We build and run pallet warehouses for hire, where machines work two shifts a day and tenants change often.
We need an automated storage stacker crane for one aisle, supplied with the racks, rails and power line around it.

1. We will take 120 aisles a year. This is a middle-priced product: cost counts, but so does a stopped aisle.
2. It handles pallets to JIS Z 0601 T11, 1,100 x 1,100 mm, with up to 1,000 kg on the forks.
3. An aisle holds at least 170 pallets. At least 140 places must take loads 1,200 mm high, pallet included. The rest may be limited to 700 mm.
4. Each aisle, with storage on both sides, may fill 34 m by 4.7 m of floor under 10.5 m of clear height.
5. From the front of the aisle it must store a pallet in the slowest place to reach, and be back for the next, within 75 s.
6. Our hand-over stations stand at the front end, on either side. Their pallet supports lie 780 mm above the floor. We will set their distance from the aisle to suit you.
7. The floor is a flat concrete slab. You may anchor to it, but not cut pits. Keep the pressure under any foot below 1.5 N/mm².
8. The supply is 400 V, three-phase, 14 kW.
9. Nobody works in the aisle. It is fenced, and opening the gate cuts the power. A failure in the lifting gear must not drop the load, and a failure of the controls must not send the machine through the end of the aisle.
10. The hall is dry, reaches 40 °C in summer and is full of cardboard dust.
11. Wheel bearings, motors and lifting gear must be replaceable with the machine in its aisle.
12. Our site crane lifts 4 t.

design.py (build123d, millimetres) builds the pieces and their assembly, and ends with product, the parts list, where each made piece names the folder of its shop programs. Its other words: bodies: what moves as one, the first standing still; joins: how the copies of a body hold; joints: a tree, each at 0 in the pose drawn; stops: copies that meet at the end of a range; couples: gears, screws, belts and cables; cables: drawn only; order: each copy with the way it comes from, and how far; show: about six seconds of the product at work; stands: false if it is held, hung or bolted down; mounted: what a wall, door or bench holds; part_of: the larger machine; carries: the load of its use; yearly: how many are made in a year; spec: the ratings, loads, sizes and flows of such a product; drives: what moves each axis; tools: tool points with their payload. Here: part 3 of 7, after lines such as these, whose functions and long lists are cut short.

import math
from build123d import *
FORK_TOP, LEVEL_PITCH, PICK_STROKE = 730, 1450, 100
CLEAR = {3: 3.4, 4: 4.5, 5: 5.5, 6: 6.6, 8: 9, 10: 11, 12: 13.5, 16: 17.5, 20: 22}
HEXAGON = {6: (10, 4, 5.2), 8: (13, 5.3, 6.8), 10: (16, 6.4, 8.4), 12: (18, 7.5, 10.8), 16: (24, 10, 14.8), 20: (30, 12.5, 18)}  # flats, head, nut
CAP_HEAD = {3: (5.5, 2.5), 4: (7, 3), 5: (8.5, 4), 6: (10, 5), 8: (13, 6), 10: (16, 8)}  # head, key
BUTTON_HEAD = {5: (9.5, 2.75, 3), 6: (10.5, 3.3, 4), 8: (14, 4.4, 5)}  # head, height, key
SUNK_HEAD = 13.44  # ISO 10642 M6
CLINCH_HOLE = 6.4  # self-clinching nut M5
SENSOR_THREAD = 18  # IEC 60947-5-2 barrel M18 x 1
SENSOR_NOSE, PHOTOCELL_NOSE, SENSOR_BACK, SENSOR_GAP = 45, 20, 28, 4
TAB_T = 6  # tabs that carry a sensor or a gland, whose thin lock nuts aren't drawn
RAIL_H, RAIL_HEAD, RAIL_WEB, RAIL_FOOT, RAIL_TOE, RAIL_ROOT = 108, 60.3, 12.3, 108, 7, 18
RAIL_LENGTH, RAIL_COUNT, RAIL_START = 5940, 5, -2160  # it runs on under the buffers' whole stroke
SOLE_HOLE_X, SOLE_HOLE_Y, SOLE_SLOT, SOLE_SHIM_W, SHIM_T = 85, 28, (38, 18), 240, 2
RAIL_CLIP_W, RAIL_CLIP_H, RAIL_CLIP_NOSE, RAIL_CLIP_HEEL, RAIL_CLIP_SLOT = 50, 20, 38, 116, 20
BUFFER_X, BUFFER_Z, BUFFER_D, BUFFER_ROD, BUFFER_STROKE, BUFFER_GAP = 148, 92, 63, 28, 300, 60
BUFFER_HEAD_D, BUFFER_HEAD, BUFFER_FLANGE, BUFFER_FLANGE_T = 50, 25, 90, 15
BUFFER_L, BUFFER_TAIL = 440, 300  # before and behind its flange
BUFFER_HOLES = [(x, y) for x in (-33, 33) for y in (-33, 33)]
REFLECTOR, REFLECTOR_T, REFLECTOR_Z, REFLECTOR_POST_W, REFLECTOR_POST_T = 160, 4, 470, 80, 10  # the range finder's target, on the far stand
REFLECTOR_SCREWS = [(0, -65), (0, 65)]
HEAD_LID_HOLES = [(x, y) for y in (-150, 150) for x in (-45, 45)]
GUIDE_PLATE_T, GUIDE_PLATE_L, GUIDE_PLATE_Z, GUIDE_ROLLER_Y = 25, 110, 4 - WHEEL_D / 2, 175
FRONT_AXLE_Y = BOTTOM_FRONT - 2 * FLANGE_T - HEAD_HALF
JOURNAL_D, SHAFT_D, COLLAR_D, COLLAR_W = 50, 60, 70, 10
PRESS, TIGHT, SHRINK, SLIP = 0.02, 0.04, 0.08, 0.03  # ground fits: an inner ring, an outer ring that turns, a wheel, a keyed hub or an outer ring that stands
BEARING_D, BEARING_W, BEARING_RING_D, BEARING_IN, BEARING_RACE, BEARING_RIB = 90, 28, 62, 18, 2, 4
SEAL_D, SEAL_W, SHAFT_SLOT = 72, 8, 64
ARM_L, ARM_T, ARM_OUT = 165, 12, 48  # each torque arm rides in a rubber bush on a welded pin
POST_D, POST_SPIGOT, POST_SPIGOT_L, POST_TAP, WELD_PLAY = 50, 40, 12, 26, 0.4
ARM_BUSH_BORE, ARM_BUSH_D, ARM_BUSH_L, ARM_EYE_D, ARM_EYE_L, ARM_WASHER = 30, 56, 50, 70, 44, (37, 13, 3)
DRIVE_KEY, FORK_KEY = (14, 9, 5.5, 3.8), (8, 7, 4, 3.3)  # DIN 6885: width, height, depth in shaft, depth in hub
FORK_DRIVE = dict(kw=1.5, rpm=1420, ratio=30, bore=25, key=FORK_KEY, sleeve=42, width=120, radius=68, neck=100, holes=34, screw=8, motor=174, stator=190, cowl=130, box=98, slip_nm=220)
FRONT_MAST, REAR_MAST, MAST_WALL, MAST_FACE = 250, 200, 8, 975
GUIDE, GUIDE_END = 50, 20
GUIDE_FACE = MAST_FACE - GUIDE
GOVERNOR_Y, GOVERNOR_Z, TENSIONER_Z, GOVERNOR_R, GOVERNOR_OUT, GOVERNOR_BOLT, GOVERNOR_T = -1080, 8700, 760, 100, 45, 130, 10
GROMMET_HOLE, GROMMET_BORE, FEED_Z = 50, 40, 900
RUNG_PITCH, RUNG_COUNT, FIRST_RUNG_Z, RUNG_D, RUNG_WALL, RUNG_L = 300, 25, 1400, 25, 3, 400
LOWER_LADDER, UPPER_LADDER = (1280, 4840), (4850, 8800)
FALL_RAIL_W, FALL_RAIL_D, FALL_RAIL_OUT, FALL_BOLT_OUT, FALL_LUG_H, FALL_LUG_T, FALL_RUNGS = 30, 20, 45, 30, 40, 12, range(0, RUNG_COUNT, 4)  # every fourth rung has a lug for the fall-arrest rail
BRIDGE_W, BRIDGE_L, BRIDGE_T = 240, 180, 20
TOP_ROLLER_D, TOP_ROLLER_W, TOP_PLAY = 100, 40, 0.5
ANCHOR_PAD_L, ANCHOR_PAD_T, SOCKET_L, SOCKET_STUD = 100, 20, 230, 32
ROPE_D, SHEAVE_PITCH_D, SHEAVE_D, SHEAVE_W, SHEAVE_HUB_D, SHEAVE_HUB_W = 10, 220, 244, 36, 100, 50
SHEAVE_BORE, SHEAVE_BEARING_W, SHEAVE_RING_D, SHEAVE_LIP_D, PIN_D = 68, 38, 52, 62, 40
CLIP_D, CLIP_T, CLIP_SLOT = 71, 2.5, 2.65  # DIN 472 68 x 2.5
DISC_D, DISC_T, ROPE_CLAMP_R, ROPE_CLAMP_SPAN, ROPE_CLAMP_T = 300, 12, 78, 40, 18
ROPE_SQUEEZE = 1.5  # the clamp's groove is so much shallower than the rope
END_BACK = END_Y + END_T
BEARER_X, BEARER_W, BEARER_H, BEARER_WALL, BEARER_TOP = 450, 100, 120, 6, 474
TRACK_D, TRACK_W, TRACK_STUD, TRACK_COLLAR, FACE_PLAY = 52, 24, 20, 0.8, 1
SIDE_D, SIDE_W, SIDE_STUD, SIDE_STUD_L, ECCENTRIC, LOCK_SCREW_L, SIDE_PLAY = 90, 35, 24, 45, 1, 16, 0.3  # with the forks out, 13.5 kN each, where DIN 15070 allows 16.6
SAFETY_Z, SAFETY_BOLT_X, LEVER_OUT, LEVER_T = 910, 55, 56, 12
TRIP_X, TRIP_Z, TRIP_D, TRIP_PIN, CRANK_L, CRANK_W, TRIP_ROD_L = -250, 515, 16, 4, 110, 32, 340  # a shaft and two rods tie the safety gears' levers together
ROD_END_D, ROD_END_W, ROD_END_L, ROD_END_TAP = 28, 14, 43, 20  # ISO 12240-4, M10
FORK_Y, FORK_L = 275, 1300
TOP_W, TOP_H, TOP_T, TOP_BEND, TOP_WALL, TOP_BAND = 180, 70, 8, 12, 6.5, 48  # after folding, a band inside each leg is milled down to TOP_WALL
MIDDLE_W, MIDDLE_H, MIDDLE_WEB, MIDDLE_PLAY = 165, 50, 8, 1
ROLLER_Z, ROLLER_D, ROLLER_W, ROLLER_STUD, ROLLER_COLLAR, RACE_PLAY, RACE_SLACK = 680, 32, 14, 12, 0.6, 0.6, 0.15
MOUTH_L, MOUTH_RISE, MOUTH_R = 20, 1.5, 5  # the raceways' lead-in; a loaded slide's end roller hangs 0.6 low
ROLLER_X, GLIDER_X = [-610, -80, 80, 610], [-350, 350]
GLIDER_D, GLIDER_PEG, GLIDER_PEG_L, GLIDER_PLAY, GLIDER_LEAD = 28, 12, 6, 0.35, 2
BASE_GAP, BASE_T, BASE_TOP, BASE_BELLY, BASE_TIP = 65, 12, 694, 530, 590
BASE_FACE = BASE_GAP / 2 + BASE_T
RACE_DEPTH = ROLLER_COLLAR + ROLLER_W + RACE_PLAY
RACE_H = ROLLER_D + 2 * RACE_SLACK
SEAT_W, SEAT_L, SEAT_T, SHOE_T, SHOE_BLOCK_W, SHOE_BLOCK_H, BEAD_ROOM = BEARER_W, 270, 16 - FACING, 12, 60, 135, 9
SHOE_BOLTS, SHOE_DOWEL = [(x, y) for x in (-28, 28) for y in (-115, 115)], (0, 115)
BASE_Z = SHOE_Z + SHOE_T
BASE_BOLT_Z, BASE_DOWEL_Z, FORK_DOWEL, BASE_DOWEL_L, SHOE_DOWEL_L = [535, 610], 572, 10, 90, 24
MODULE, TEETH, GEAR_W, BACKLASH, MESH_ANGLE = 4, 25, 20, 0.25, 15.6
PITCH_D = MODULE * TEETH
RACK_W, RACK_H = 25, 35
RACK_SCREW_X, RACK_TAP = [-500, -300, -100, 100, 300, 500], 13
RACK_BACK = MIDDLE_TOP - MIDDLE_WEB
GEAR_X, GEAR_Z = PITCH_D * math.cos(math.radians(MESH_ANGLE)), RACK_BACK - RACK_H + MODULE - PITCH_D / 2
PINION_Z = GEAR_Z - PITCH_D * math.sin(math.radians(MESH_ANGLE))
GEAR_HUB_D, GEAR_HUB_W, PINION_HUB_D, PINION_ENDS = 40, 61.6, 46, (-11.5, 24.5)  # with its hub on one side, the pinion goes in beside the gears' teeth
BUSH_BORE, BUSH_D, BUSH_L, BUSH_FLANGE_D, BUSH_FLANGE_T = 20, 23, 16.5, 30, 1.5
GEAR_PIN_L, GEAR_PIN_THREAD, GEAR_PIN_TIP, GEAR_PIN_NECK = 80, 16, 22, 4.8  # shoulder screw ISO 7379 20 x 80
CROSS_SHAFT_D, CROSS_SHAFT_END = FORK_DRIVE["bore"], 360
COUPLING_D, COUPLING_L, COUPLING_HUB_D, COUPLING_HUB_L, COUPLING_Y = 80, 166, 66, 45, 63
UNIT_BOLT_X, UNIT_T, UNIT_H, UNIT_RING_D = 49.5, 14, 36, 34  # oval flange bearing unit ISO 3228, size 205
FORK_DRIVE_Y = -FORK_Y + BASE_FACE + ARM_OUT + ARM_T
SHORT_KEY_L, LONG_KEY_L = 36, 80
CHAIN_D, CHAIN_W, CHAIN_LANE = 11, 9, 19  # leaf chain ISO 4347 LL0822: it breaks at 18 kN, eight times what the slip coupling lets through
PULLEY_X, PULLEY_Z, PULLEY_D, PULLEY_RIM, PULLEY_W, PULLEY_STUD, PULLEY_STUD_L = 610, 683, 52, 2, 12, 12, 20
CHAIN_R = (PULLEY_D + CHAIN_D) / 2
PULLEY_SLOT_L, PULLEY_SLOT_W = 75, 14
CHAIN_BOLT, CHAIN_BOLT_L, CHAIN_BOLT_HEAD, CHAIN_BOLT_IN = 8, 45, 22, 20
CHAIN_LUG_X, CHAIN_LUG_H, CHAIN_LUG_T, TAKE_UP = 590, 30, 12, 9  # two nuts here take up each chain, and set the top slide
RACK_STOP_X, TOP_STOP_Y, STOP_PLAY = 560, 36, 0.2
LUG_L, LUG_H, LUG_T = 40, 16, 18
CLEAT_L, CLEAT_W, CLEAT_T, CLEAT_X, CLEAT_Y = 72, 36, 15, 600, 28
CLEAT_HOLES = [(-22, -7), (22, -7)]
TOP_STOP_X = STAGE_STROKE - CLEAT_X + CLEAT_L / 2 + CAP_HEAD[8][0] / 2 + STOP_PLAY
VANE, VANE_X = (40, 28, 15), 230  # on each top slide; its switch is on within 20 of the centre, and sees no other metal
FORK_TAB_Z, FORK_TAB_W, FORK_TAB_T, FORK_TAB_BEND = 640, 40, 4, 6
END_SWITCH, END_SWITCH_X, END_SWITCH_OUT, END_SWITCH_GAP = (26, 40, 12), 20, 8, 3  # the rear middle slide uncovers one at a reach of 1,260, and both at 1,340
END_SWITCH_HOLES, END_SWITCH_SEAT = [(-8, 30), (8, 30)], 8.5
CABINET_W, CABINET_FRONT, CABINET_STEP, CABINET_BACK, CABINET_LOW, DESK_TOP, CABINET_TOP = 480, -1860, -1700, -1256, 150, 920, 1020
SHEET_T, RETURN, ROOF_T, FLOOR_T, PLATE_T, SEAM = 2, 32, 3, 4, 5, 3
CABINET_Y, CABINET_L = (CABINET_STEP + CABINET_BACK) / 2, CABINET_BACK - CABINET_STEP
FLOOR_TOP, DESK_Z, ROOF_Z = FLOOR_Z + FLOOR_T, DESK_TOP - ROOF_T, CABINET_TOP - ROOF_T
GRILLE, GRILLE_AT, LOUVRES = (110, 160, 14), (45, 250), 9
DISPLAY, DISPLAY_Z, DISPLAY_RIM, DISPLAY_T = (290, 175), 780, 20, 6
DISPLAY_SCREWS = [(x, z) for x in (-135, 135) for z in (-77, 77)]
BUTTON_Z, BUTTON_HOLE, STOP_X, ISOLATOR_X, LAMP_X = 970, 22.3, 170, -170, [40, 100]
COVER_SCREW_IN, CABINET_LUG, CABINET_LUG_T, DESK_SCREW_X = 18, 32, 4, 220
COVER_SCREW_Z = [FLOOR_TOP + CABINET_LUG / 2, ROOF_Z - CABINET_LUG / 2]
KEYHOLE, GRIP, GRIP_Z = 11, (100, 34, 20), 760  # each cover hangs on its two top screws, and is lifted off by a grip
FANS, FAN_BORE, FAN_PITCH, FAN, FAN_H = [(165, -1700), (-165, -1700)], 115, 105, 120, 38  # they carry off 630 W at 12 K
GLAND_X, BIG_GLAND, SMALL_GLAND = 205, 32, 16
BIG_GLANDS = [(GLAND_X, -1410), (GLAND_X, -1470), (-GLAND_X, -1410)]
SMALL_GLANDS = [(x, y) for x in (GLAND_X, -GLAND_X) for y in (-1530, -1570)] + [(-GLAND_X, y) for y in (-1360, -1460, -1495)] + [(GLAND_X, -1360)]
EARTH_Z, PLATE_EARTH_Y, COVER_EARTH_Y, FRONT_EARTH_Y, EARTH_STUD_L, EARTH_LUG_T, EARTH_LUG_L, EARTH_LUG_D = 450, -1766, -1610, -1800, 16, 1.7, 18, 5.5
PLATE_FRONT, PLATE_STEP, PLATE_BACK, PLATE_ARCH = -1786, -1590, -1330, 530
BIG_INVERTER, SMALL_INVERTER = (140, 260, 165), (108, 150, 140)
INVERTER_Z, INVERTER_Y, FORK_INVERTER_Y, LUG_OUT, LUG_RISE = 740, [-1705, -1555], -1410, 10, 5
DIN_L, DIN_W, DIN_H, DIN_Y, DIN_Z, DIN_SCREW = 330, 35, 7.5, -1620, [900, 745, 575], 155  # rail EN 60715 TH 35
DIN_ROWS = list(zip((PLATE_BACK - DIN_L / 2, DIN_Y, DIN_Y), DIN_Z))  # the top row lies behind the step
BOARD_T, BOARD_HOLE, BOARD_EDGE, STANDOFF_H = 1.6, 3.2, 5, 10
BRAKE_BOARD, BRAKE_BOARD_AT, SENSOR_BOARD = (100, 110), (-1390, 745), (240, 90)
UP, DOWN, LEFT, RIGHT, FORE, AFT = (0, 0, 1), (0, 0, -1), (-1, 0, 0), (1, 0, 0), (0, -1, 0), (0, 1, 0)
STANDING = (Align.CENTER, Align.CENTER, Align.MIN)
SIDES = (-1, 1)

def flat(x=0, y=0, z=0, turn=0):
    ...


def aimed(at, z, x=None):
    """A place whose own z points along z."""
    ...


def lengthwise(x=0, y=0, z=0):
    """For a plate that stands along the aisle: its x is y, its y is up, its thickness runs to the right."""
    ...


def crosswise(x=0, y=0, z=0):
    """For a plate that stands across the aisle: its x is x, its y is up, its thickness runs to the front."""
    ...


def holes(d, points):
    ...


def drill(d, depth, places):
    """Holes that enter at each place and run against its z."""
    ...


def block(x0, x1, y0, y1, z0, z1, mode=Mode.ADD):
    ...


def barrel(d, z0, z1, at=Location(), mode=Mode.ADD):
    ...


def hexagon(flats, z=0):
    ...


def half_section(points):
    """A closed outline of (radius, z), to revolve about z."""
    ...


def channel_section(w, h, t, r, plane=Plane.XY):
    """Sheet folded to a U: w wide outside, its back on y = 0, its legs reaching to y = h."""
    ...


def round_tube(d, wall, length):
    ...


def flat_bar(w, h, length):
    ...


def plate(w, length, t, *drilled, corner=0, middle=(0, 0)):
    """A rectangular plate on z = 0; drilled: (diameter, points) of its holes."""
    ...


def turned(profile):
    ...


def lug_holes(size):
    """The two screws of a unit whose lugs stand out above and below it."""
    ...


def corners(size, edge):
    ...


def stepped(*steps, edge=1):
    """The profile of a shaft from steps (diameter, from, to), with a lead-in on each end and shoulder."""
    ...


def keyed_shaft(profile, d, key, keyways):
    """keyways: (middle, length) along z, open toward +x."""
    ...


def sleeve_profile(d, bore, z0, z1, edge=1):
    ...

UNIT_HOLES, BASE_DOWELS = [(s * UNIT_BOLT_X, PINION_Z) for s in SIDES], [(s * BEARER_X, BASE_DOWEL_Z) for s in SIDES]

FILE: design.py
def make_fork_cheek():
    """Two of them, one turned end for end, are a fork's base."""
    half = [(BEARER_X - 100, BASE_BELLY), (BEARER_X - 60, BASE_Z), (BEARER_X + 60, BASE_Z), (FORK_L / 2, BASE_TIP), (FORK_L / 2, BASE_TOP)]
    with BuildPart() as cheek:
        with BuildSketch():
            Polygon(*half, *[(-x, z) for x, z in half[::-1]], align=None)
            with Locations(*[(s * BEARER_X, BASE_Z) for s in SIDES]):
                RectangleRounded(SHOE_BLOCK_W + 2 * BEAD_ROOM, 2 * BEAD_ROOM, 3, mode=Mode.SUBTRACT)  # over the shoe block's weld
            holes(ROLLER_STUD, [(x, ROLLER_Z) for x in ROLLER_X])
            holes(GLIDER_PEG, [(x, ROLLER_Z) for x in GLIDER_X])
            holes(BUSH_BORE, [(GEAR_X, GEAR_Z)])
            holes(GEAR_PIN_THREAD, [(-GEAR_X, GEAR_Z)])
            holes(POST_SPIGOT + WELD_PLAY, [(ARM_L, PINION_Z)])
            holes(CROSS_SHAFT_D + 15, [(0, PINION_Z)])
            holes(10, UNIT_HOLES)
            holes(FORK_DOWEL, BASE_DOWELS)
            holes(CLEAR[12], [(s * BEARER_X, z) for s in SIDES for z in BASE_BOLT_Z])
        extrude(amount=BASE_T)
    return cheek.part


def make_fork_lug():
    """Welded inside a cheek, it is the middle slide's stop."""
    return flat_bar(LUG_T, LUG_H, LUG_L)


def make_chain_lug():
    """Welded inside a cheek, under the rack; a chain's anchor bolt passes through it."""
    return plate(BASE_GAP - 2 * CHAIN_LANE, CHAIN_LUG_H, CHAIN_LUG_T, (CLEAR[CHAIN_BOLT], [(0, 0)]), middle=(0, CLEAR[CHAIN_BOLT] - CHAIN_LUG_H / 2))


def make_fork_vane():
    return plate(*VANE)


FORK_TAB_L = TOP_W / 2 + VANE[2] + SENSOR_GAP + SENSOR_NOSE - BASE_FACE
VANE_Z = FORK_TOP - TOP_H + VANE[1] / 2
CENTRE_SWITCH = aimed((FORK_TAB_L, VANE_Z - FORK_TAB_Z, 0), RIGHT, UP)


def make_fork_switch_tab():
    """An angle that reaches out under the slides, and holds the centre switch toward the vane."""
    t, top = FORK_TAB_T, VANE_Z + VANE[1] / 2 - FORK_TAB_Z
    with BuildPart() as tab:
        with BuildSketch() as section:
            Polygon((0, 0), (FORK_TAB_L, 0), (FORK_TAB_L, top), (FORK_TAB_L - t, top), (FORK_TAB_L - t, t), (0, t), align=None)
            for knee, radius in (((FORK_TAB_L, 0, 0), FORK_TAB_BEND + t), ((FORK_TAB_L - t, t, 0), FORK_TAB_BEND)):
                fillet(section.vertices().sort_by_distance(knee)[0], radius)
        extrude(amount=FORK_TAB_W / 2, both=True)
        drill(SENSOR_THREAD, t, [CENTRE_SWITCH])
    return tab.part


def make_end_switch_shelf():
    screws = [(s * END_SWITCH_X + x, END_SWITCH_OUT + y) for s in SIDES for x, y in END_SWITCH_HOLES]
    out = END_SWITCH_OUT + END_SWITCH[1]
    return plate(2 * END_SWITCH_X + END_SWITCH[0] + 10, out, TAB_T, (3, screws), middle=(0, out / 2))


def make_fork_shoe():
    return plate(SEAT_W, SEAT_L, SHOE_T, (CLEAR[12], SHOE_BOLTS), (FORK_DOWEL, [SHOE_DOWEL]), corner=8)


def make_shoe_block():
    with BuildPart() as part:
        Box(SHOE_BLOCK_W, BASE_GAP, SHOE_BLOCK_H, align=STANDING)
        drill(CLEAR[12], BASE_GAP, [aimed((0, BASE_GAP / 2, z - BASE_Z), AFT) for z in BASE_BOLT_Z])
        drill(FORK_DOWEL, BASE_GAP, [aimed((0, BASE_GAP / 2, BASE_DOWEL_Z - BASE_Z), AFT)])
    return part.part


CHANNEL_HALF, INNER_RACE, OUTER_RACE = BASE_FACE + MIDDLE_PLAY, BASE_FACE + RACE_DEPTH, TOP_W / 2 - TOP_WALL - RACE_DEPTH
PULLEY_SLOT_Y = RACK_W / 2 + PULLEY_SLOT_W / 2


def make_middle_slide():
    """One bar with four hardened raceways: the base's rollers run inside, the top slide's outside. z = 0 is the rollers' height."""
    end, top = FORK_L / 2, MIDDLE_H / 2
    with BuildPart() as slide:
        Box(FORK_L, MIDDLE_W, MIDDLE_H)
        block(-end, end, -CHANNEL_HALF, CHANNEL_HALF, -top, top - MIDDLE_WEB, Mode.SUBTRACT)
        block(-end, end, -INNER_RACE, INNER_RACE, -RACE_H / 2, RACE_H / 2, Mode.SUBTRACT)
        for s in SIDES:
            block(-end, end, s * OUTER_RACE, s * MIDDLE_W, -RACE_H / 2, RACE_H / 2, Mode.SUBTRACT)
        with BuildSketch(*[Plane((0, s * CHANNEL_HALF, 0), x_dir=RIGHT, z_dir=(0, s, 0)) for s in SIDES]) as mouths:
            flank = [(end - MOUTH_L - MOUTH_R, RACE_H / 2), (end - MOUTH_L, RACE_H / 2), (end + MOUTH_L, RACE_H / 2 + 2 * MOUTH_RISE)]
            with PolarLocations(0, 2):
                Polygon(*[(x, -z) for x, z in flank], *flank[::-1], align=None)
            fillet([v for v in mouths.vertices() if abs(v.X) < end - MOUTH_L - 1], MOUTH_R - 0.01)
        extrude(amount=MIDDLE_W / 2, mode=Mode.SUBTRACT)
        with BuildSketch(Plane.XY.offset(top)):
            with Locations(*[(s * end, s * PULLEY_SLOT_Y) for s in SIDES]):
                SlotOverall(2 * PULLEY_SLOT_L, PULLEY_SLOT_W)
        extrude(amount=-MIDDLE_WEB, mode=Mode.SUBTRACT)
        drill(CLEAR[8], MIDDLE_WEB, [flat(x, 0, top) for x in RACK_SCREW_X])
        drill(8, MIDDLE_WEB, [flat(s * TOP_STOP_X, s * TOP_STOP_Y, top) for s in SIDES])
    return slide.part


RACK_GAPS, RACK_DRILL = 105, RACK_TAP + 3


def make_rack():
    """Its back lies on z = 0 and its teeth point down."""
    pitch, flank, line = math.pi * MODULE, math.tan(math.radians(20)), MODULE - RACK_H
    gap = [(s * (pitch / 4 - rise * flank), line + rise) for s, rise in ((-1, -MODULE), (-1, 1.25 * MODULE), (1, 1.25 * MODULE), (1, -MODULE))]
    teeth = [((k - RACK_GAPS // 2) * pitch + x, z) for k in range(RACK_GAPS) for x, z in gap]
    with BuildPart() as rack:
        with BuildSketch(Plane.XZ.offset(-RACK_W / 2)):
            Polygon(*teeth, (teeth[-1][0], 0), (teeth[0][0], 0), align=None)
            Rectangle(FORK_L, 3 * RACK_H, mode=Mode.INTERSECT)
        extrude(amount=RACK_W, dir=FORE)
        drill(8, RACK_TAP, [flat(x) for x in RACK_SCREW_X])
        drill(6.8, RACK_DRILL, [flat(x) for x in RACK_SCREW_X])
        for d, x in ((PULLEY_STUD, PULLEY_X), (8, RACK_STOP_X)):
            drill(d, RACK_W, [aimed((s * x, RACK_W / 2, PULLEY_Z - RACK_BACK), AFT) for s in SIDES])
    return rack.part


CLEAT_SCREWS = [(s * (CLEAT_X + x), s * (y - CLEAT_Y)) for s in SIDES for x, y in CLEAT_HOLES]


def make_top_slide(milled=True):
    """The load rests on z = 0. The milled bands, not the fold, place its rollers and gliders."""
    with BuildPart() as slide:
        extrude(channel_section(TOP_W, TOP_H, TOP_T, TOP_BEND, Plane((0, 0, 0), x_dir=FORE, z_dir=RIGHT)), FORK_L / 2, both=True)
        if milled:
            block(-FORK_L, FORK_L, TOP_WALL - TOP_W / 2, TOP_W / 2 - TOP_WALL, -TOP_H, TOP_BAND - TOP_H, Mode.SUBTRACT)
        drill(ROLLER_STUD, TOP_W, [aimed((x, TOP_W / 2, ROLLER_Z - FORK_TOP), AFT) for x in ROLLER_X])
        drill(GLIDER_PEG, TOP_W, [aimed((x, TOP_W / 2, ROLLER_Z - FORK_TOP), AFT) for x in GLIDER_X])
        with Locations(*CLEAT_SCREWS):
            CounterSinkHole(CLEAR[6] / 2, SUNK_HEAD / 2, TOP_T, 90)
    return slide.part


CLEAT_BOLT = aimed((-CLEAT_L / 2, CLEAT_Y - CHAIN_LANE, PULLEY_Z + CHAIN_R - FORK_TOP + TOP_T + CLEAT_T), LEFT)
CLEAT_TAP = CHAIN_BOLT_IN + 3


def make_chain_cleat():
    """Screwed under the top slide: a chain's anchor bolt screws into its end, which is also that slide's stop."""
    with BuildPart() as cleat:
        add(plate(CLEAT_L, CLEAT_W, CLEAT_T, (6, CLEAT_HOLES), corner=2))
        drill(CHAIN_BOLT, CLEAT_TAP, [CLEAT_BOLT])
        drill(6.8, CLEAT_TAP + 3, [CLEAT_BOLT])
    return cleat.part


GLIDER_H = RACE_DEPTH - GLIDER_PLAY
GLIDER_PROFILE = stepped((GLIDER_PEG + 0.08, -GLIDER_PEG_L, 0), (GLIDER_D, 0, GLIDER_H), edge=0.8)[:-3] + [(GLIDER_D / 2, GLIDER_H - GLIDER_LEAD), (GLIDER_D / 2 - 2 * GLIDER_LEAD, GLIDER_H), (0, GLIDER_H)]


def make_glider():
    """The raceway's floor keeps it in its hole; its bevel leads it into the raceway."""
    return turned(GLIDER_PROFILE)


def spur_teeth():
    """Involute teeth of 20 degrees, one of them on +x."""
    pressure = math.radians(20)
    root, base, tip = PITCH_D / 2 - 1.25 * MODULE, PITCH_D / 2 * math.cos(pressure), PITCH_D / 2 + MODULE

    def half_angle(r):
        roll = math.acos(min(base / r, 1))
        return (math.pi * MODULE / 2 - BACKLASH) / PITCH_D + math.tan(pressure) - pressure - math.tan(roll) + roll

    def point(r, angle):
        return Vector(r * math.cos(angle), r * math.sin(angle))

    radii, step = [base + (tip - base) * f for f in (0, 0.15, 0.4, 0.7, 1)], 2 * math.pi / TEETH
    edges, foot = [], half_angle(root) + 0.18 * MODULE / root
    for k in range(TEETH):
        rising, falling = ([point(r, k * step + s * half_angle(r)) for r in radii] for s in SIDES)
        feet = [point(root, k * step + angle) for angle in (-foot, foot, step - foot)]
        roots = [Edge.make_tangent_arc(flank[0], -flank[0], end) for flank, end in zip((rising, falling), feet)]
        edges += [roots[0], Edge.make_spline(rising), Edge.make_three_point_arc(rising[-1], point(tip, k * step), falling[-1]),
                  Edge.make_spline(falling[::-1]), roots[1], Edge.make_three_point_arc(feet[1], point(root, (k + 0.5) * step), feet[2])]
    return Face(Wire(edges))


GEAR_HUB = sleeve_profile(GEAR_HUB_D, BUSH_D, -GEAR_HUB_W / 2, GEAR_HUB_W / 2, 0.5)
PINION_HUB = sleeve_profile(PINION_HUB_D, CROSS_SHAFT_D, *PINION_ENDS, 0.5)
PINION_SCREW = aimed((-PINION_HUB_D / 2, 0, (GEAR_W / 2 + PINION_ENDS[1]) / 2), LEFT)


def keyway(bore, key, length):
    block(0, bore / 2 + key[3], -key[0] / 2, key[0] / 2, -length, length, Mode.SUBTRACT)


def make_fork_gear():
    with BuildPart() as gear:
        extrude(Pos(0, 0, -GEAR_W / 2) * spur_teeth(), GEAR_W, UP)
        drill(BUSH_D + 4, GEAR_W, [flat(z=GEAR_W / 2)])
        revolve(half_section(GEAR_HUB), Axis.Z)
    return gear.part


def make_fork_pinion():
    with BuildPart() as pinion:
        extrude(Pos(0, 0, -GEAR_W / 2) * spur_teeth(), GEAR_W, UP)
        drill(CROSS_SHAFT_D + 4, GEAR_W, [flat(z=GEAR_W / 2)])
        revolve(half_section(PINION_HUB), Axis.Z)
        keyway(CROSS_SHAFT_D, FORK_KEY, PINION_ENDS[1])
        drill(6, PINION_HUB_D / 2, [PINION_SCREW])
    return pinion.part


# Each fork's shaft is measured from the carriage's middle outward; the front one runs on through the gearmotor.
COUPLED = [s * COUPLING_Y + (COUPLING_L - COUPLING_HUB_L) / 2 for s in SIDES]
CROSS_SHAFT_PROFILE, STUB_SHAFT_PROFILE = (stepped((CROSS_SHAFT_D - SLIP / 3, hub - COUPLING_HUB_L / 2, CROSS_SHAFT_END)) for hub in COUPLED)
CROSS_KEYWAYS, STUB_KEYWAYS = ([(FORK_Y + sum(PINION_ENDS) / 2, SHORT_KEY_L), (hub, SHORT_KEY_L)] for hub in COUPLED)
CROSS_KEYWAYS += [(-FORK_DRIVE_Y - FORK_DRIVE["width"] / 2, LONG_KEY_L)]


def make_cross_shaft():
    return keyed_shaft(CROSS_SHAFT_PROFILE, CROSS_SHAFT_D, FORK_KEY, CROSS_KEYWAYS)


def make_stub_shaft():
    return keyed_shaft(STUB_SHAFT_PROFILE, CROSS_SHAFT_D, FORK_KEY, STUB_KEYWAYS)


# ======================================================================== cabinet

PANEL_W = CABINET_W - 2 * SHEET_T
FRONT_SCREW, DESK_SCREWS = (CABINET_STEP - SEAM - COVER_SCREW_IN, COVER_SCREW_Z[0]), [(s * DESK_SCREW_X, CABINET_STEP - COVER_SCREW_IN) for s in SIDES]
COVER_SCREWS = [(y, z) for y in (CABINET_STEP + SEAM + COVER_SCREW_IN, CABINET_BACK - COVER_SCREW_IN) for z in COVER_SCREW_Z]


def make_cabinet_front():
    """The front box's face and sides; the face lies on y = 0."""
    depth = CABINET_STEP - SEAM - CABINET_FRONT
    with BuildPart() as front:
        extrude(Pos(0, 0, CABINET_LOW) * channel_section(CABINET_W, depth, SHEET_T, SHEET_T), DESK_Z - CABINET_LOW, UP)
        with BuildSketch(Plane.XZ):
            with Locations(GRILLE_AT):
                RectangleRounded(*GRILLE[:2], 4)  # air inlet
            with Locations((0, DISPLAY_Z)):
                RectangleRounded(DISPLAY[0] - 2 * DISPLAY_RIM + 1, DISPLAY[1] - 2 * DISPLAY_RIM + 1, 2)
        extrude(amount=-SHEET_T, mode=Mode.SUBTRACT)
        drill(CLINCH_HOLE, SHEET_T, [crosswise(x, 0, DISPLAY_Z + z) for x, z in DISPLAY_SCREWS])
        drill(CLEAR[5], CABINET_W, [lengthwise(CABINET_W / 2, FRONT_SCREW[0] - CABINET_FRONT, FRONT_SCREW[1])])
        drill(6, SHEET_T, [aimed((-CABINET_W / 2, FRONT_EARTH_Y - CABINET_FRONT, EARTH_Z), LEFT)])
    return front.part


def make_cabinet_desk():
    return plate(CABINET_W, CABINET_STEP - SEAM - CABINET_FRONT, ROOF_T, (CLEAR[5], DESK_SCREWS), corner=2 * SHEET_T, middle=(0, (CABINET_FRONT + CABINET_STEP - SEAM) / 2))


def make_cabinet_riser():
    """The step's face, with the buttons; its foot reaches forward under the desk."""
    back, low = CABINET_STEP + SHEET_T, DESK_Z - SHEET_T
    with BuildPart() as riser:
        with BuildSketch(Plane.YZ) as section:
            Polygon((back, low), (back, ROOF_Z), (CABINET_STEP, ROOF_Z), (CABINET_STEP, DESK_Z), (CABINET_STEP - RETURN, DESK_Z), (CABINET_STEP - RETURN, low), align=None)
            for corner, radius in (((back, low), 2 * SHEET_T), ((CABINET_STEP, DESK_Z), SHEET_T)):
                fillet(section.vertices().sort_by_distance((*corner, 0))[0], radius)
        extrude(amount=PANEL_W / 2, both=True)
        drill(BUTTON_HOLE, SHEET_T, [crosswise(x, CABINET_STEP, BUTTON_Z) for x in (ISOLATOR_X, STOP_X, *LAMP_X)])
        drill(CLINCH_HOLE, SHEET_T, [flat(x, y, DESK_Z) for x, y in DESK_SCREWS])
    return riser.part


def make_cabinet_back():
    """It has a return on each side for the covers' nuts; its outer face lies on y = 0."""
    with BuildPart() as back:
        extrude(Pos(0, 0, FLOOR_TOP) * channel_section(PANEL_W, RETURN, SHEET_T, SHEET_T), ROOF_Z - FLOOR_TOP, UP)
        drill(CLINCH_HOLE, PANEL_W, [lengthwise(PANEL_W / 2, COVER_SCREW_IN, z) for z in COVER_SCREW_Z])
        drill(GROMMET_HOLE, SHEET_T, [crosswise(0, 0, FEED_Z)])
    return back.part


def make_cabinet_lug():
    return plate(CABINET_LUG, CABINET_LUG, CABINET_LUG_T, (5, [(0, 0)]))


FAN_HOLES = corners((FAN_PITCH, FAN_PITCH), 0)
FAN_SCREWS = [(x + dx, y + dy) for x, y in FANS for dx, dy in FAN_HOLES]
CABINET_BOLTS = [(x, FRONT_AXLE_Y + y) for x, y in HEAD_LID_HOLES]


def make_cabinet_floor():
    y0, y1 = CABINET_FRONT + SHEET_T, CABINET_BACK
    with BuildPart() as floor:
        with BuildSketch():
            with Locations((0, (y0 + y1) / 2)):
                RectangleRounded(PANEL_W, y1 - y0, 2 * SHEET_T)
            with Locations(*FANS):
                with GridLocations(12, 0, 8, 1):
                    SlotOverall(FAN_BORE - 25, 8, rotation=90, mode=Mode.SUBTRACT)  # air inlet
            holes(4, FAN_SCREWS)
            holes(CLEAR[10], CABINET_BOLTS)
            holes(BIG_GLAND, BIG_GLANDS)
            holes(SMALL_GLAND, SMALL_GLANDS)
        extrude(amount=FLOOR_T)
    return floor.part


def make_cabinet_roof():
    return plate(PANEL_W, CABINET_L, ROOF_T, corner=4)


def make_cabinet_cover():
    with BuildPart() as cover:
        with BuildSketch():
            with Locations((CABINET_Y, (CABINET_LOW + CABINET_TOP) / 2)):
                RectangleRounded(CABINET_L, CABINET_TOP - CABINET_LOW, 4)
            with Locations((CABINET_Y, ROOF_Z - 100)):
                with GridLocations(110, 16, 3, 8):
                    SlotOverall(90, 6, mode=Mode.SUBTRACT)  # air outlet
            holes(CLEAR[5], COVER_SCREWS)
            with Locations(*[(y, z - KEYHOLE) for y, z in COVER_SCREWS if z == COVER_SCREW_Z[-1]]):
                Circle(KEYHOLE / 2, mode=Mode.SUBTRACT)
                Rectangle(CLEAR[5], KEYHOLE, align=(Align.CENTER, Align.MIN), mode=Mode.SUBTRACT)
            with Locations((CABINET_Y, GRIP_Z)):
                RectangleRounded(*GRIP[:2], 4, mode=Mode.SUBTRACT)
            holes(6, [(COVER_EARTH_Y, EARTH_Z)])
        extrude(amount=SHEET_T)
    return cover.part


PLATE_UNITS = [((y, INVERTER_Z), BIG_INVERTER) for y in INVERTER_Y] + [((FORK_INVERTER_Y, INVERTER_Z), SMALL_INVERTER)]
UNIT_SCREWS = [(y + dy, z + dz) for (y, z), size in PLATE_UNITS for dy, dz in lug_holes(size)]
DIN_SCREWS = [(y + s * DIN_SCREW, z) for y, z in DIN_ROWS for s in SIDES]

BRAKE_BOARD_HOLES = corners(BRAKE_BOARD, BOARD_EDGE)
SENSOR_BOARD_HOLES = corners(SENSOR_BOARD, BOARD_EDGE) + [(0, s * (SENSOR_BOARD[1] / 2 - BOARD_EDGE)) for s in SIDES]
BRAKE_BOARD_POSTS = [(BRAKE_BOARD_AT[0] + y, BRAKE_BOARD_AT[1] + z) for y, z in BRAKE_BOARD_HOLES]


def make_mounting_plate():
    with BuildPart() as part:
        with BuildSketch():
            with Locations((PLATE_FRONT, FLOOR_TOP)):
                Rectangle(PLATE_BACK - PLATE_FRONT, ROOF_Z - FLOOR_TOP, align=Align.MIN)
            with Locations((PLATE_STEP, DESK_Z - SHEET_T)):
                RectangleRounded(CABINET_L, CABINET_L, 10, align=(Align.MAX, Align.MIN), mode=Mode.SUBTRACT)  # the step, and a way for the buttons' leads
            with Locations(((PLATE_FRONT + PLATE_BACK) / 2, FLOOR_TOP)):
                RectangleRounded(PLATE_BACK - PLATE_FRONT - 80, 2 * (PLATE_ARCH - FLOOR_TOP), 20, mode=Mode.SUBTRACT)  # cables cross here
            holes(5, UNIT_SCREWS + DIN_SCREWS)
            holes(3, BRAKE_BOARD_POSTS)
            holes(6, [(PLATE_EARTH_Y, EARTH_Z)])
        extrude(amount=PLATE_T)
    return part.part


def make_brake_board():
    return plate(*BRAKE_BOARD, BOARD_T, (BOARD_HOLE, BRAKE_BOARD_HOLES))


def make_sensor_board():
    return plate(*SENSOR_BOARD, BOARD_T, (BOARD_HOLE, SENSOR_BOARD_HOLES))


# ======================================================================== bought: fasteners

def shank(d, length):
    return half_section([(0, 0), (0, -length), (d / 2 - 0.6, -length), (d / 2, 0.6 - length), (d / 2, 0)])


def make_bolt(d, length):
    flats, head, _ = HEXAGON[d]
    with BuildPart() as bolt:
        revolve(half_section([(0, 0), (flats / 2, 0), (0.6 * flats, 0.08 * flats), (0.6 * flats, head - 0.08 * flats), (flats / 2 - 0.1, head), (0, head)]), Axis.Z)
        extrude(hexagon(flats), head, mode=Mode.INTERSECT)
        revolve(shank(d, length), Axis.Z)
    return bolt.part


def make_nut(d, height, nylon=0):
    flats = HEXAGON[d][0]
    with BuildPart() as nut:
        extrude(hexagon(flats), height)
        if nylon:
            revolve(half_section([(0, height), (0.47 * flats, height), (0.47 * flats, height + nylon / 2), (0.4 * flats, height + nylon), (0, height + nylon)]), Axis.Z)
        barrel(d, 0, height + nylon, mode=Mode.SUBTRACT)
    return nut.part


def socket_screw(d, length, head, key):
    top = max(z for _, z in head)
    with BuildPart() as screw:
        revolve(half_section(head), Axis.Z)
        revolve(shank(d, length), Axis.Z)
        extrude(hexagon(key, top), -0.5 * d, mode=Mode.SUBTRACT)
    return screw.part


def make_cap_screw(d, length):
    head, key = CAP_HEAD[d]
    return socket_screw(d, length, [(0, 0), (head / 2, 0), (head / 2, 0.9 * d), (head / 2 - 0.1 * d, d), (0, d)], key)


def make_button_screw(d, length):
    head, height, key = BUTTON_HEAD[d]
    return socket_screw(d, length, [(0, 0), (head / 2, 0), (head / 2, 0.15 * height), (0.45 * head, 0.4 * height), (0.35 * head, 0.75 * height), (0.22 * head, height), (0, height)], key)


def make_countersunk_screw(length):
    return socket_screw(6, length, [(0, 0), (0, -SUNK_HEAD / 2), (SUNK_HEAD / 2, 0)], 4)


def make_set_screw(d, length):
    with BuildPart() as screw:
        revolve(shank(d, length), Axis.Z)
        extrude(hexagon(d / 2), -d / 2, mode=Mode.SUBTRACT)
    return screw.part


def make_trip_rod():
    with BuildPart() as rod:
        barrel(10, -TRIP_ROD_L, 0)
    return rod.part


def make_spring_pin():
    with BuildPart() as pin:
        revolve(half_section(sleeve_profile(TRIP_PIN, 0.6 * TRIP_PIN, -CRANK_W, 0, 0.3)), Axis.Z)
        block(0, TRIP_PIN, -0.25, 0.25, -CRANK_W, 0, Mode.SUBTRACT)
    return pin.part


def make_arm_washer():
    d, bore, t = ARM_WASHER
    return round_tube(d, (d - bore) / 2, t)


def make_gear_pin():
    """Its shoulder seats on z = 0."""
    r, shoulder, top = GEAR_PIN_THREAD / 2, BUSH_BORE / 2, GEAR_PIN_L + 14
    with BuildPart() as pin:
        revolve(half_section([(0, -GEAR_PIN_TIP), (r - 1.2, -GEAR_PIN_TIP), (r, 1.2 - GEAR_PIN_TIP), (r, -GEAR_PIN_NECK), (13.23 / 2, -GEAR_PIN_NECK), (13.23 / 2, 0), (shoulder - 0.6, 0), (shoulder, 0.6),
                              (shoulder, GEAR_PIN_L - 2), (0.94 * shoulder, GEAR_PIN_L - 2), (0.94 * shoulder, GEAR_PIN_L), (15, GEAR_PIN_L), (15, top - 1.2), (13.8, top), (0, top)]), Axis.Z)
        extrude(hexagon(10, top), -8.8, mode=Mode.SUBTRACT)
    return pin.part


def make_dowel(d, length):
    return turned(stepped((d, 0, length), edge=d / 10))


def make_clinch_nut():
    return turned([(2.5, 2), (4.35, 2), (4.35, 0), (CLINCH_HOLE / 2, 0), (CLINCH_HOLE / 2, -0.9), (2.5, -0.9)])


def make_earth_stud():
    return turned([(0, 0), (3, 0), (3, EARTH_STUD_L - 0.6), (2.4, EARTH_STUD_L), (0, EARTH_STUD_L)])


def make_earth_lug():
    """Its wire leaves along +x."""
    with BuildPart() as lug:
        with BuildSketch():
            Circle(5)
            Rectangle(EARTH_LUG_L - 7, 4, align=(Align.MIN, Align.CENTER))
            holes(6.4, [(0, 0)])
        extrude(amount=EARTH_LUG_T)
        barrel(EARTH_LUG_D, -8, 0, aimed((EARTH_LUG_L, 0, EARTH_LUG_D / 2), RIGHT))
    return lug.part


def make_standoff():
    with BuildPart() as standoff:
        extrude(hexagon(5.5), STANDOFF_H)
        barrel(3, -6, 0)
        drill(3, 7, [flat(z=STANDOFF_H)])
    return standoff.part


def make_key(key, length):
    """Form A; it lies along z on x = 0."""
    with BuildPart() as part:
        with BuildSketch(Plane.YZ):
            SlotOverall(length, key[0], rotation=90)
        extrude(amount=key[1])
    return part.part


def make_anchor(d, grip):
    """Stud, washer and nut, as far as they stand above the floor."""
    flats, _, height = HEXAGON[d]
    with BuildPart() as anchor:
        barrel(d, -grip, height + 10)
        barrel(2 * d, 0, 2.5)
        extrude(hexagon(flats, 2.5), height)
    return anchor.part


def make_sheave_circlip():
    with BuildPart() as clip:
        barrel(CLIP_D, 0, CLIP_T)
        barrel(SHEAVE_LIP_D - 1, 0, CLIP_T, Pos(0.8, 0), Mode.SUBTRACT)
        block(0, CLIP_D, -8, 8, 0, CLIP_T, Mode.SUBTRACT)
    return clip.part


# ======================================================================== bought: bearings, rollers and gear

def inner_ring(d, bore, z0, z1, race=0):
    """race: how deep the raceway lies between its two ribs."""
    profile = sleeve_profile(d, bore, z0, z1, 0.5)
    return turned(profile[:4] + [(d / 2, z1 - BEARING_RIB), (d / 2 - race, z1 - BEARING_RIB), (d / 2 - race, z0 + BEARING_RIB), (d / 2, z0 + BEARING_RIB)] * (race > 0) + profile[4:])


def outer_ring(d, bore, z0, z1, race=0):
    """With its rollers and seals, which lie a little deep."""
    seal, r = bore / 2 + 0.35 * (d - bore) / 2, bore / 2 + 0.05
    half = [(r - race, BEARING_RIB + 0.05), (r, BEARING_RIB + 0.05)] * (race > 0) + [(r, 1), (seal, 1), (seal, 0), (d / 2 - 0.8, 0), (d / 2, 0.8)]
    return turned([(r, z0 + z) for r, z in half] + [(r, z1 - z) for r, z in half[::-1]])


def make_bearing_inner_ring():
    return inner_ring(BEARING_RING_D, JOURNAL_D, -BEARING_IN, BEARING_W - BEARING_IN, BEARING_RACE)


def make_bearing_outer_ring():
    return outer_ring(BEARING_D, BEARING_RING_D, -BEARING_IN, BEARING_W - BEARING_IN, BEARING_RACE)


def make_shaft_seal():
    """Its air side lies on z = 0."""
    r, h, w = JOURNAL_D / 2, (SEAL_D - JOURNAL_D) / 2, SEAL_W
    case = [(0.93, 0), (1, 0.1), (1, 0.9), (0.93, 1), (0.76, 1), (0.72, 0.95), (0.72, 0.28)]
    lip = [(0.3, 0.28), (0.25, 0.42), (0.3, 0.56), (0.3, 0.76), (0.36, 0.8), (0.36, 0.88), (0.3, 0.95), (0.23, 0.95), (0, 0.72), (0.205, 0.28), (0.22, 0)]
    with BuildPart() as seal:
        with BuildSketch(Plane.XZ):
            Polygon(*[(r + a * h, b * w) for a, b in case], *[(r + a * w, b * w) for a, b in lip], align=None)
            with Locations((r + 0.34 * w, 0.66 * w)):
                Circle(0.07 * w)  # garter spring
        revolve(axis=Axis.Z)
    return seal.part


def make_end_cap():
    return turned([(0, 0), (SEAL_D / 2, 0), (SEAL_D / 2, -SEAL_W), (SEAL_D / 2 - 2, -SEAL_W), (SEAL_D / 2 - 2, -2), (0, -2)])


def make_sheave_inner_ring():
    return inner_ring(SHEAVE_RING_D, PIN_D, -SHEAVE_BEARING_W / 2, SHEAVE_BEARING_W / 2)


def make_sheave_outer_ring():
    return outer_ring(SHEAVE_BORE, SHEAVE_RING_D, -SHEAVE_BEARING_W / 2, SHEAVE_BEARING_W / 2)


def stud_roller(d, width, collar, stud, length):
    """A sealed roller on its stud, which points to -z."""
    top = collar + width
    with BuildPart() as roller:
        revolve(half_section([(0, 0), (0.7 * stud, 0), (0.7 * stud, collar), (d / 2 - 0.6, collar), (d / 2, collar + 0.6), (d / 2, top - 0.6), (d / 2 - 0.6, top), (0.8 * stud, top), (0.75 * stud, top - 0.5), (0, top - 0.5)]), Axis.Z)
        revolve(shank(stud, length), Axis.Z)
        extrude(hexagon(stud / 2, top), -stud / 2, mode=Mode.SUBTRACT)
    return roller.part


def make_track_roller():
    return stud_roller(TRACK_D, TRACK_W, TRACK_COLLAR, TRACK_STUD, GUIDE_PLATE_T)


def make_top_roller():
    return stud_roller(TOP_ROLLER_D, TOP_ROLLER_W, 6, TRACK_STUD, BRIDGE_T - 1)


def make_fork_roller(length):
    return stud_roller(ROLLER_D, ROLLER_W, ROLLER_COLLAR, ROLLER_STUD, length)


def make_side_roller():
    """Its tyre stands off the stud's axis: a key turns the stud to set the play, and a set screw locks it."""
    with BuildPart() as roller:
        with Locations((0, ECCENTRIC)):
            add(stud_roller(SIDE_D, SIDE_W, TRACK_COLLAR, SIDE_STUD - 2 * ECCENTRIC - 1, SIDE_STUD_L / 2))
        revolve(shank(SIDE_STUD - PRESS, SIDE_STUD_L), Axis.Z)
    return roller.part


def make_chain_pulley():
    """Two rims keep the chain on it."""
    middle = ROLLER_COLLAR + PULLEY_W / 2
    with BuildPart() as pulley:
        add(stud_roller(PULLEY_D + 2 * PULLEY_RIM, PULLEY_W, ROLLER_COLLAR, PULLEY_STUD, PULLEY_STUD_L))
        revolve(half_section([(r, middle + s * CHAIN_W / 2) for r, s in ((PULLEY_D / 2, -1), (PULLEY_D, -1), (PULLEY_D, 1), (PULLEY_D / 2, 1))]), Axis.Z, mode=Mode.SUBTRACT)
    return pulley.part


def make_chain_bolt():
    """The chain's end plates go between the prongs of its head, on a pin."""
    with BuildPart() as bolt:
        revolve(shank(CHAIN_BOLT, CHAIN_BOLT_L), Axis.Z)
        block(-CHAIN_W / 2, CHAIN_W / 2, -CHAIN_D / 2, CHAIN_D / 2, 0, CHAIN_BOLT_HEAD)
        block(-1.6, 1.6, -CHAIN_D, CHAIN_D, CHAIN_BOLT_HEAD - CHAIN_D - 2, CHAIN_BOLT_HEAD, Mode.SUBTRACT)
        barrel(4.5, -CHAIN_W / 2, CHAIN_W / 2, lengthwise(z=CHAIN_BOLT_HEAD - CHAIN_D / 2))
    return bolt.part


COUPLING_SCREWS = [aimed((0, COUPLING_HUB_D / 2, s * (COUPLING_L / 2 - 15)), AFT) for s in SIDES]


def make_shaft_coupling():
    """Two hubs, two spiders and a spacer between them: it takes up 1 of offset between the forks' shafts."""
    end, hub, r = COUPLING_L / 2, COUPLING_L / 2 - COUPLING_HUB_L, COUPLING_D / 2
    half = [(19, hub), (CROSS_SHAFT_D / 2, hub), (CROSS_SHAFT_D / 2, end - 1), (CROSS_SHAFT_D / 2 + 1, end), (COUPLING_HUB_D / 2, end), (COUPLING_HUB_D / 2, hub + 8), (r, hub + 8),
            (r, hub), (r - 2, hub), (r - 2, hub - 24), (r, hub - 24)]
    with BuildPart() as coupling:
        revolve(half_section(half + [(x, -z) for x, z in half[::-1]]), Axis.Z)
        keyway(CROSS_SHAFT_D, FORK_KEY, COUPLING_L)
        drill(6, COUPLING_HUB_D / 2, COUPLING_SCREWS)
    return coupling.part


def make_arm_bush():
    """Rubber, bonded between two steel sleeves."""
    r, big = ARM_BUSH_BORE / 2, ARM_BUSH_D / 2
    half = [(r, ARM_BUSH_L / 2), (r + 4, ARM_BUSH_L / 2), (r + 4, ARM_EYE_L / 2 - 2), (big - 2, ARM_EYE_L / 2 - 2), (big - 2, ARM_EYE_L / 2), (big, ARM_EYE_L / 2)]
    return turned(half + [(x, -z) for x, z in half[::-1]])


ROD_END_MOUTH = aimed((0, ROD_END_L, ROD_END_W / 2), AFT)


def make_rod_end():
    """Its ball seats on z = 0, and its shank points along y."""
    with BuildPart() as eye:
        barrel(ROD_END_D, 1.75, ROD_END_W - 1.75)
        barrel(13, 0, ROD_END_W)
        barrel(15, -ROD_END_TAP - 4, 0, ROD_END_MOUTH)
        barrel(10, ROD_END_D / 2 - ROD_END_L - 2, 0, ROD_END_MOUTH)
        barrel(10, 0, ROD_END_W, mode=Mode.SUBTRACT)
        drill(10, ROD_END_TAP, [ROD_END_MOUTH])
    return eye.part


def make_gear_bush():
    return turned([(BUSH_BORE / 2, BUSH_FLANGE_T), (BUSH_FLANGE_D / 2, BUSH_FLANGE_T), (BUSH_FLANGE_D / 2, 0), (BUSH_D / 2, 0), (BUSH_D / 2, BUSH_FLANGE_T - BUSH_L), (BUSH_BORE / 2, BUSH_FLANGE_T - BUSH_L)])


def make_flange_unit():
    with BuildPart() as unit:
        with BuildSketch():
            Ellipse(65, 34)
            holes(11.5, [(s * UNIT_BOLT_X, 0) for s in SIDES])
        extrude(amount=UNIT_T)
        barrel(60, UNIT_T, 26)
        barrel(UNIT_RING_D + 0.1, 0, UNIT_H, mode=Mode.SUBTRACT)
    return unit.part


UNIT_SCREW = aimed((0, -CROSS_SHAFT_D / 2 - 6, UNIT_H - 5), FORE)


def make_flange_unit_ring():
    with BuildPart() as part:
        revolve(half_section(sleeve_profile(UNIT_RING_D, CROSS_SHAFT_D, 2, UNIT_H, 0.5)), Axis.Z)
        drill(6, 8, [UNIT_SCREW])
    return part.part


def make_rubber_buffer(d, h, stud, length):
    with BuildPart() as pad:
        barrel(d, 0, h)
        fillet(pad.edges().group_by(Axis.Z)[-1], 6)
        revolve(shank(stud, length), Axis.Z)
    return pad.part


def make_hydraulic_buffer():
    neck = BUFFER_L - BUFFER_HEAD
    with BuildPart() as buffer:
        with BuildSketch():
            RectangleRounded(BUFFER_FLANGE, BUFFER_FLANGE, 12)
            holes(CLEAR[10], BUFFER_HOLES)
        extrude(amount=BUFFER_FLANGE_T)
        barrel(BUFFER_D, -BUFFER_TAIL, neck - BUFFER_STROKE)
        barrel(BUFFER_ROD, neck - BUFFER_STROKE, neck)
        barrel(BUFFER_HEAD_D, neck, BUFFER_L)
    return buffer.part


def make_reflector():
    return plate(REFLECTOR, REFLECTOR, REFLECTOR_T, (CLEAR[6], REFLECTOR_SCREWS), corner=5)


FALL_BOLTS = [aimed((-FALL_LUG_T, -FALL_BOLT_OUT, FIRST_RUNG_Z + k * RUNG_PITCH), LEFT) for k in FALL_RUNGS]


def make_fall_rail():
    """A fitter's fall arrester runs on it. Each foot behind it lies against a rung's lug."""
    with BuildPart() as rail:
        block(-FALL_RAIL_W / 2, FALL_RAIL_W / 2, -FALL_RAIL_OUT - FALL_RAIL_D, -FALL_RAIL_OUT, LOWER_LADDER[0], UPPER_LADDER[1])
        for bolt in FALL_BOLTS:
            z = bolt.position.Z
            block(-FALL_LUG_T, 0, -FALL_RAIL_OUT, FALL_RAIL_OUT - 2 * FALL_BOLT_OUT, z - FALL_LUG_H / 2, z + FALL_LUG_H / 2)
        drill(CLEAR[10], FALL_LUG_T, FALL_BOLTS)
    return rail.part


def make_floor_rail():
    half = [(RAIL_FOOT / 2, 0), (RAIL_FOOT / 2, RAIL_TOE), (RAIL_WEB / 2, RAIL_ROOT), (RAIL_WEB / 2, RAIL_H - 33), (RAIL_HEAD / 2, RAIL_H - 27), (RAIL_HEAD / 2, RAIL_H)]
    with BuildPart() as rail:
        with BuildSketch() as section:
            Polygon(*half, *[(-x, z) for x, z in half[::-1]], align=None)
            fillet(section.vertices().group_by(Axis.Y)[-1], 6)
        extrude(amount=RAIL_LENGTH)
    return rail.part


def make_rail_clip():
    """Its heel stands on the sole plate and its nose on the rail's foot; its slot lets it be driven up to the rail."""
    toe = RAIL_FOOT / 2
    nose = RAIL_TOE + (RAIL_ROOT - RAIL_TOE) * (toe - RAIL_CLIP_NOSE) / (toe - RAIL_WEB / 2)
    with BuildPart() as clip:
        with BuildSketch(Plane.XZ):
            Polygon((toe, 0), (RAIL_CLIP_HEEL, 0), (RAIL_CLIP_HEEL, RAIL_CLIP_H / 2), (RAIL_CLIP_HEEL - 8, RAIL_CLIP_H), (RAIL_CLIP_NOSE + 5, RAIL_CLIP_H), (RAIL_CLIP_NOSE, RAIL_CLIP_H - 5),
                    (RAIL_CLIP_NOSE, nose), (toe, RAIL_TOE), align=None)
        extrude(amount=RAIL_CLIP_W / 2, both=True)
        with BuildSketch():
            with Locations((SOLE_HOLE_X, 0)):
                SlotOverall(RAIL_CLIP_SLOT, CLEAR[10])
        extrude(amount=RAIL_CLIP_H, mode=Mode.SUBTRACT)
    return clip.part


def make_rope_socket():
    """A wedge socket under a load cell that trips on slack rope and overload."""
    with BuildPart() as socket:
        revolve(shank(16, SOCKET_STUD), Axis.Z)
        barrel(54, 0, 70)
        barrel(22, 70, 100)
        with BuildSketch(Plane.XZ):
            Polygon((-14, SOCKET_L), (-14, 100), (42, 100), (46, 125), (22, SOCKET_L), align=None)
        extrude(amount=15, both=True)
    return socket.part


def make_rope_clamp():
    with BuildPart() as clamp:
        block(-22, 22, -ROPE_CLAMP_SPAN / 2 - 12, ROPE_CLAMP_SPAN / 2 + 12, 0, ROPE_CLAMP_T)
        block(-22, 22, -ROPE_D / 2, ROPE_D / 2, 0, ROPE_D - ROPE_SQUEEZE, Mode.SUBTRACT)
        drill(CLEAR[10], ROPE_CLAMP_T, [flat(0, s * ROPE_CLAMP_SPAN / 2, ROPE_CLAMP_T) for s in SIDES])
    return clamp.part


SAFETY_TAP, LEVER_X = 26, TRIP_X + CRANK_L
SAFETY_EYE = (-FRONT_MAST / 2 - GOVERNOR_OUT, 0, -GOVERNOR_Y - GOVERNOR_R - END_BACK)


def make_safety_gear(hand):
    """Its jaws stand clear of the guide rail until its lever is lifted: the front one's (hand 1) by the governor's rope, the rear one's (hand -1) by its rod."""
    x, _, z = SAFETY_EYE
    with BuildPart() as gear:
        block(-80, 80, -60, 60, 0, 88)
        block(-GUIDE / 2 - 2.5, GUIDE / 2 + 2.5, -60, 60, GUIDE_FACE - END_BACK - 5, 88, Mode.SUBTRACT)
        block(-80 * hand, (x - 10) * hand, -12, 12, LEVER_OUT - LEVER_T, LEVER_OUT)
        if hand > 0:
            block(x + 10, x - 10, -12, 12, LEVER_OUT, z + 10)
        block(40 * hand, 76 * hand, -100, -60, 8, 40)  # its switch
        drill(16, SAFETY_TAP, [aimed((s * SAFETY_BOLT_X, 0, 0), DOWN) for s in SIDES])
        drill(10, LEVER_T, [flat(hand * LEVER_X, 0, LEVER_OUT)])
    return gear.part


def rope_pulley(box):
    """A pulley on a wall plate, with the housing (from y, to y) of its switch or its spring."""
    with BuildPart() as unit:
        with BuildSketch():
            RectangleRounded(110, 2 * GOVERNOR_BOLT + 30, 10)
            holes(CLEAR[8], [(0, s * GOVERNOR_BOLT) for s in SIDES])
        extrude(amount=GOVERNOR_T)
        rim = [(GOVERNOR_R + 6, 9), (GOVERNOR_R + 6, 6), (GOVERNOR_R - 3.5, 3.5)]
        revolve(half_section([(0, GOVERNOR_T), (30, GOVERNOR_T), (30, GOVERNOR_OUT - 9), *[(r, GOVERNOR_OUT - z) for r, z in rim], *[(r, GOVERNOR_OUT + z) for r, z in rim[::-1]],
                              (45, GOVERNOR_OUT + 9), (40, GOVERNOR_OUT + 20), (0, GOVERNOR_OUT + 20)]), Axis.Z)
        block(22, 52, *box, GOVERNOR_T, GOVERNOR_OUT - 12)
    return unit.part


def make_governor():
    return rope_pulley((60, 135))


def make_tension_pulley():
    return rope_pulley((-135, -20))


# ======================================================================== bought: gearmotors
# The output axis is z and the mounting face z = 0; the motor lies along +x. The motor's parts are drawn along their own z.

ROTOR_SHAFT_D, BEVEL_PINION_D = 30, 28


def motor_place(drive):
    return aimed((drive["neck"], 0, drive["width"] / 2), RIGHT)
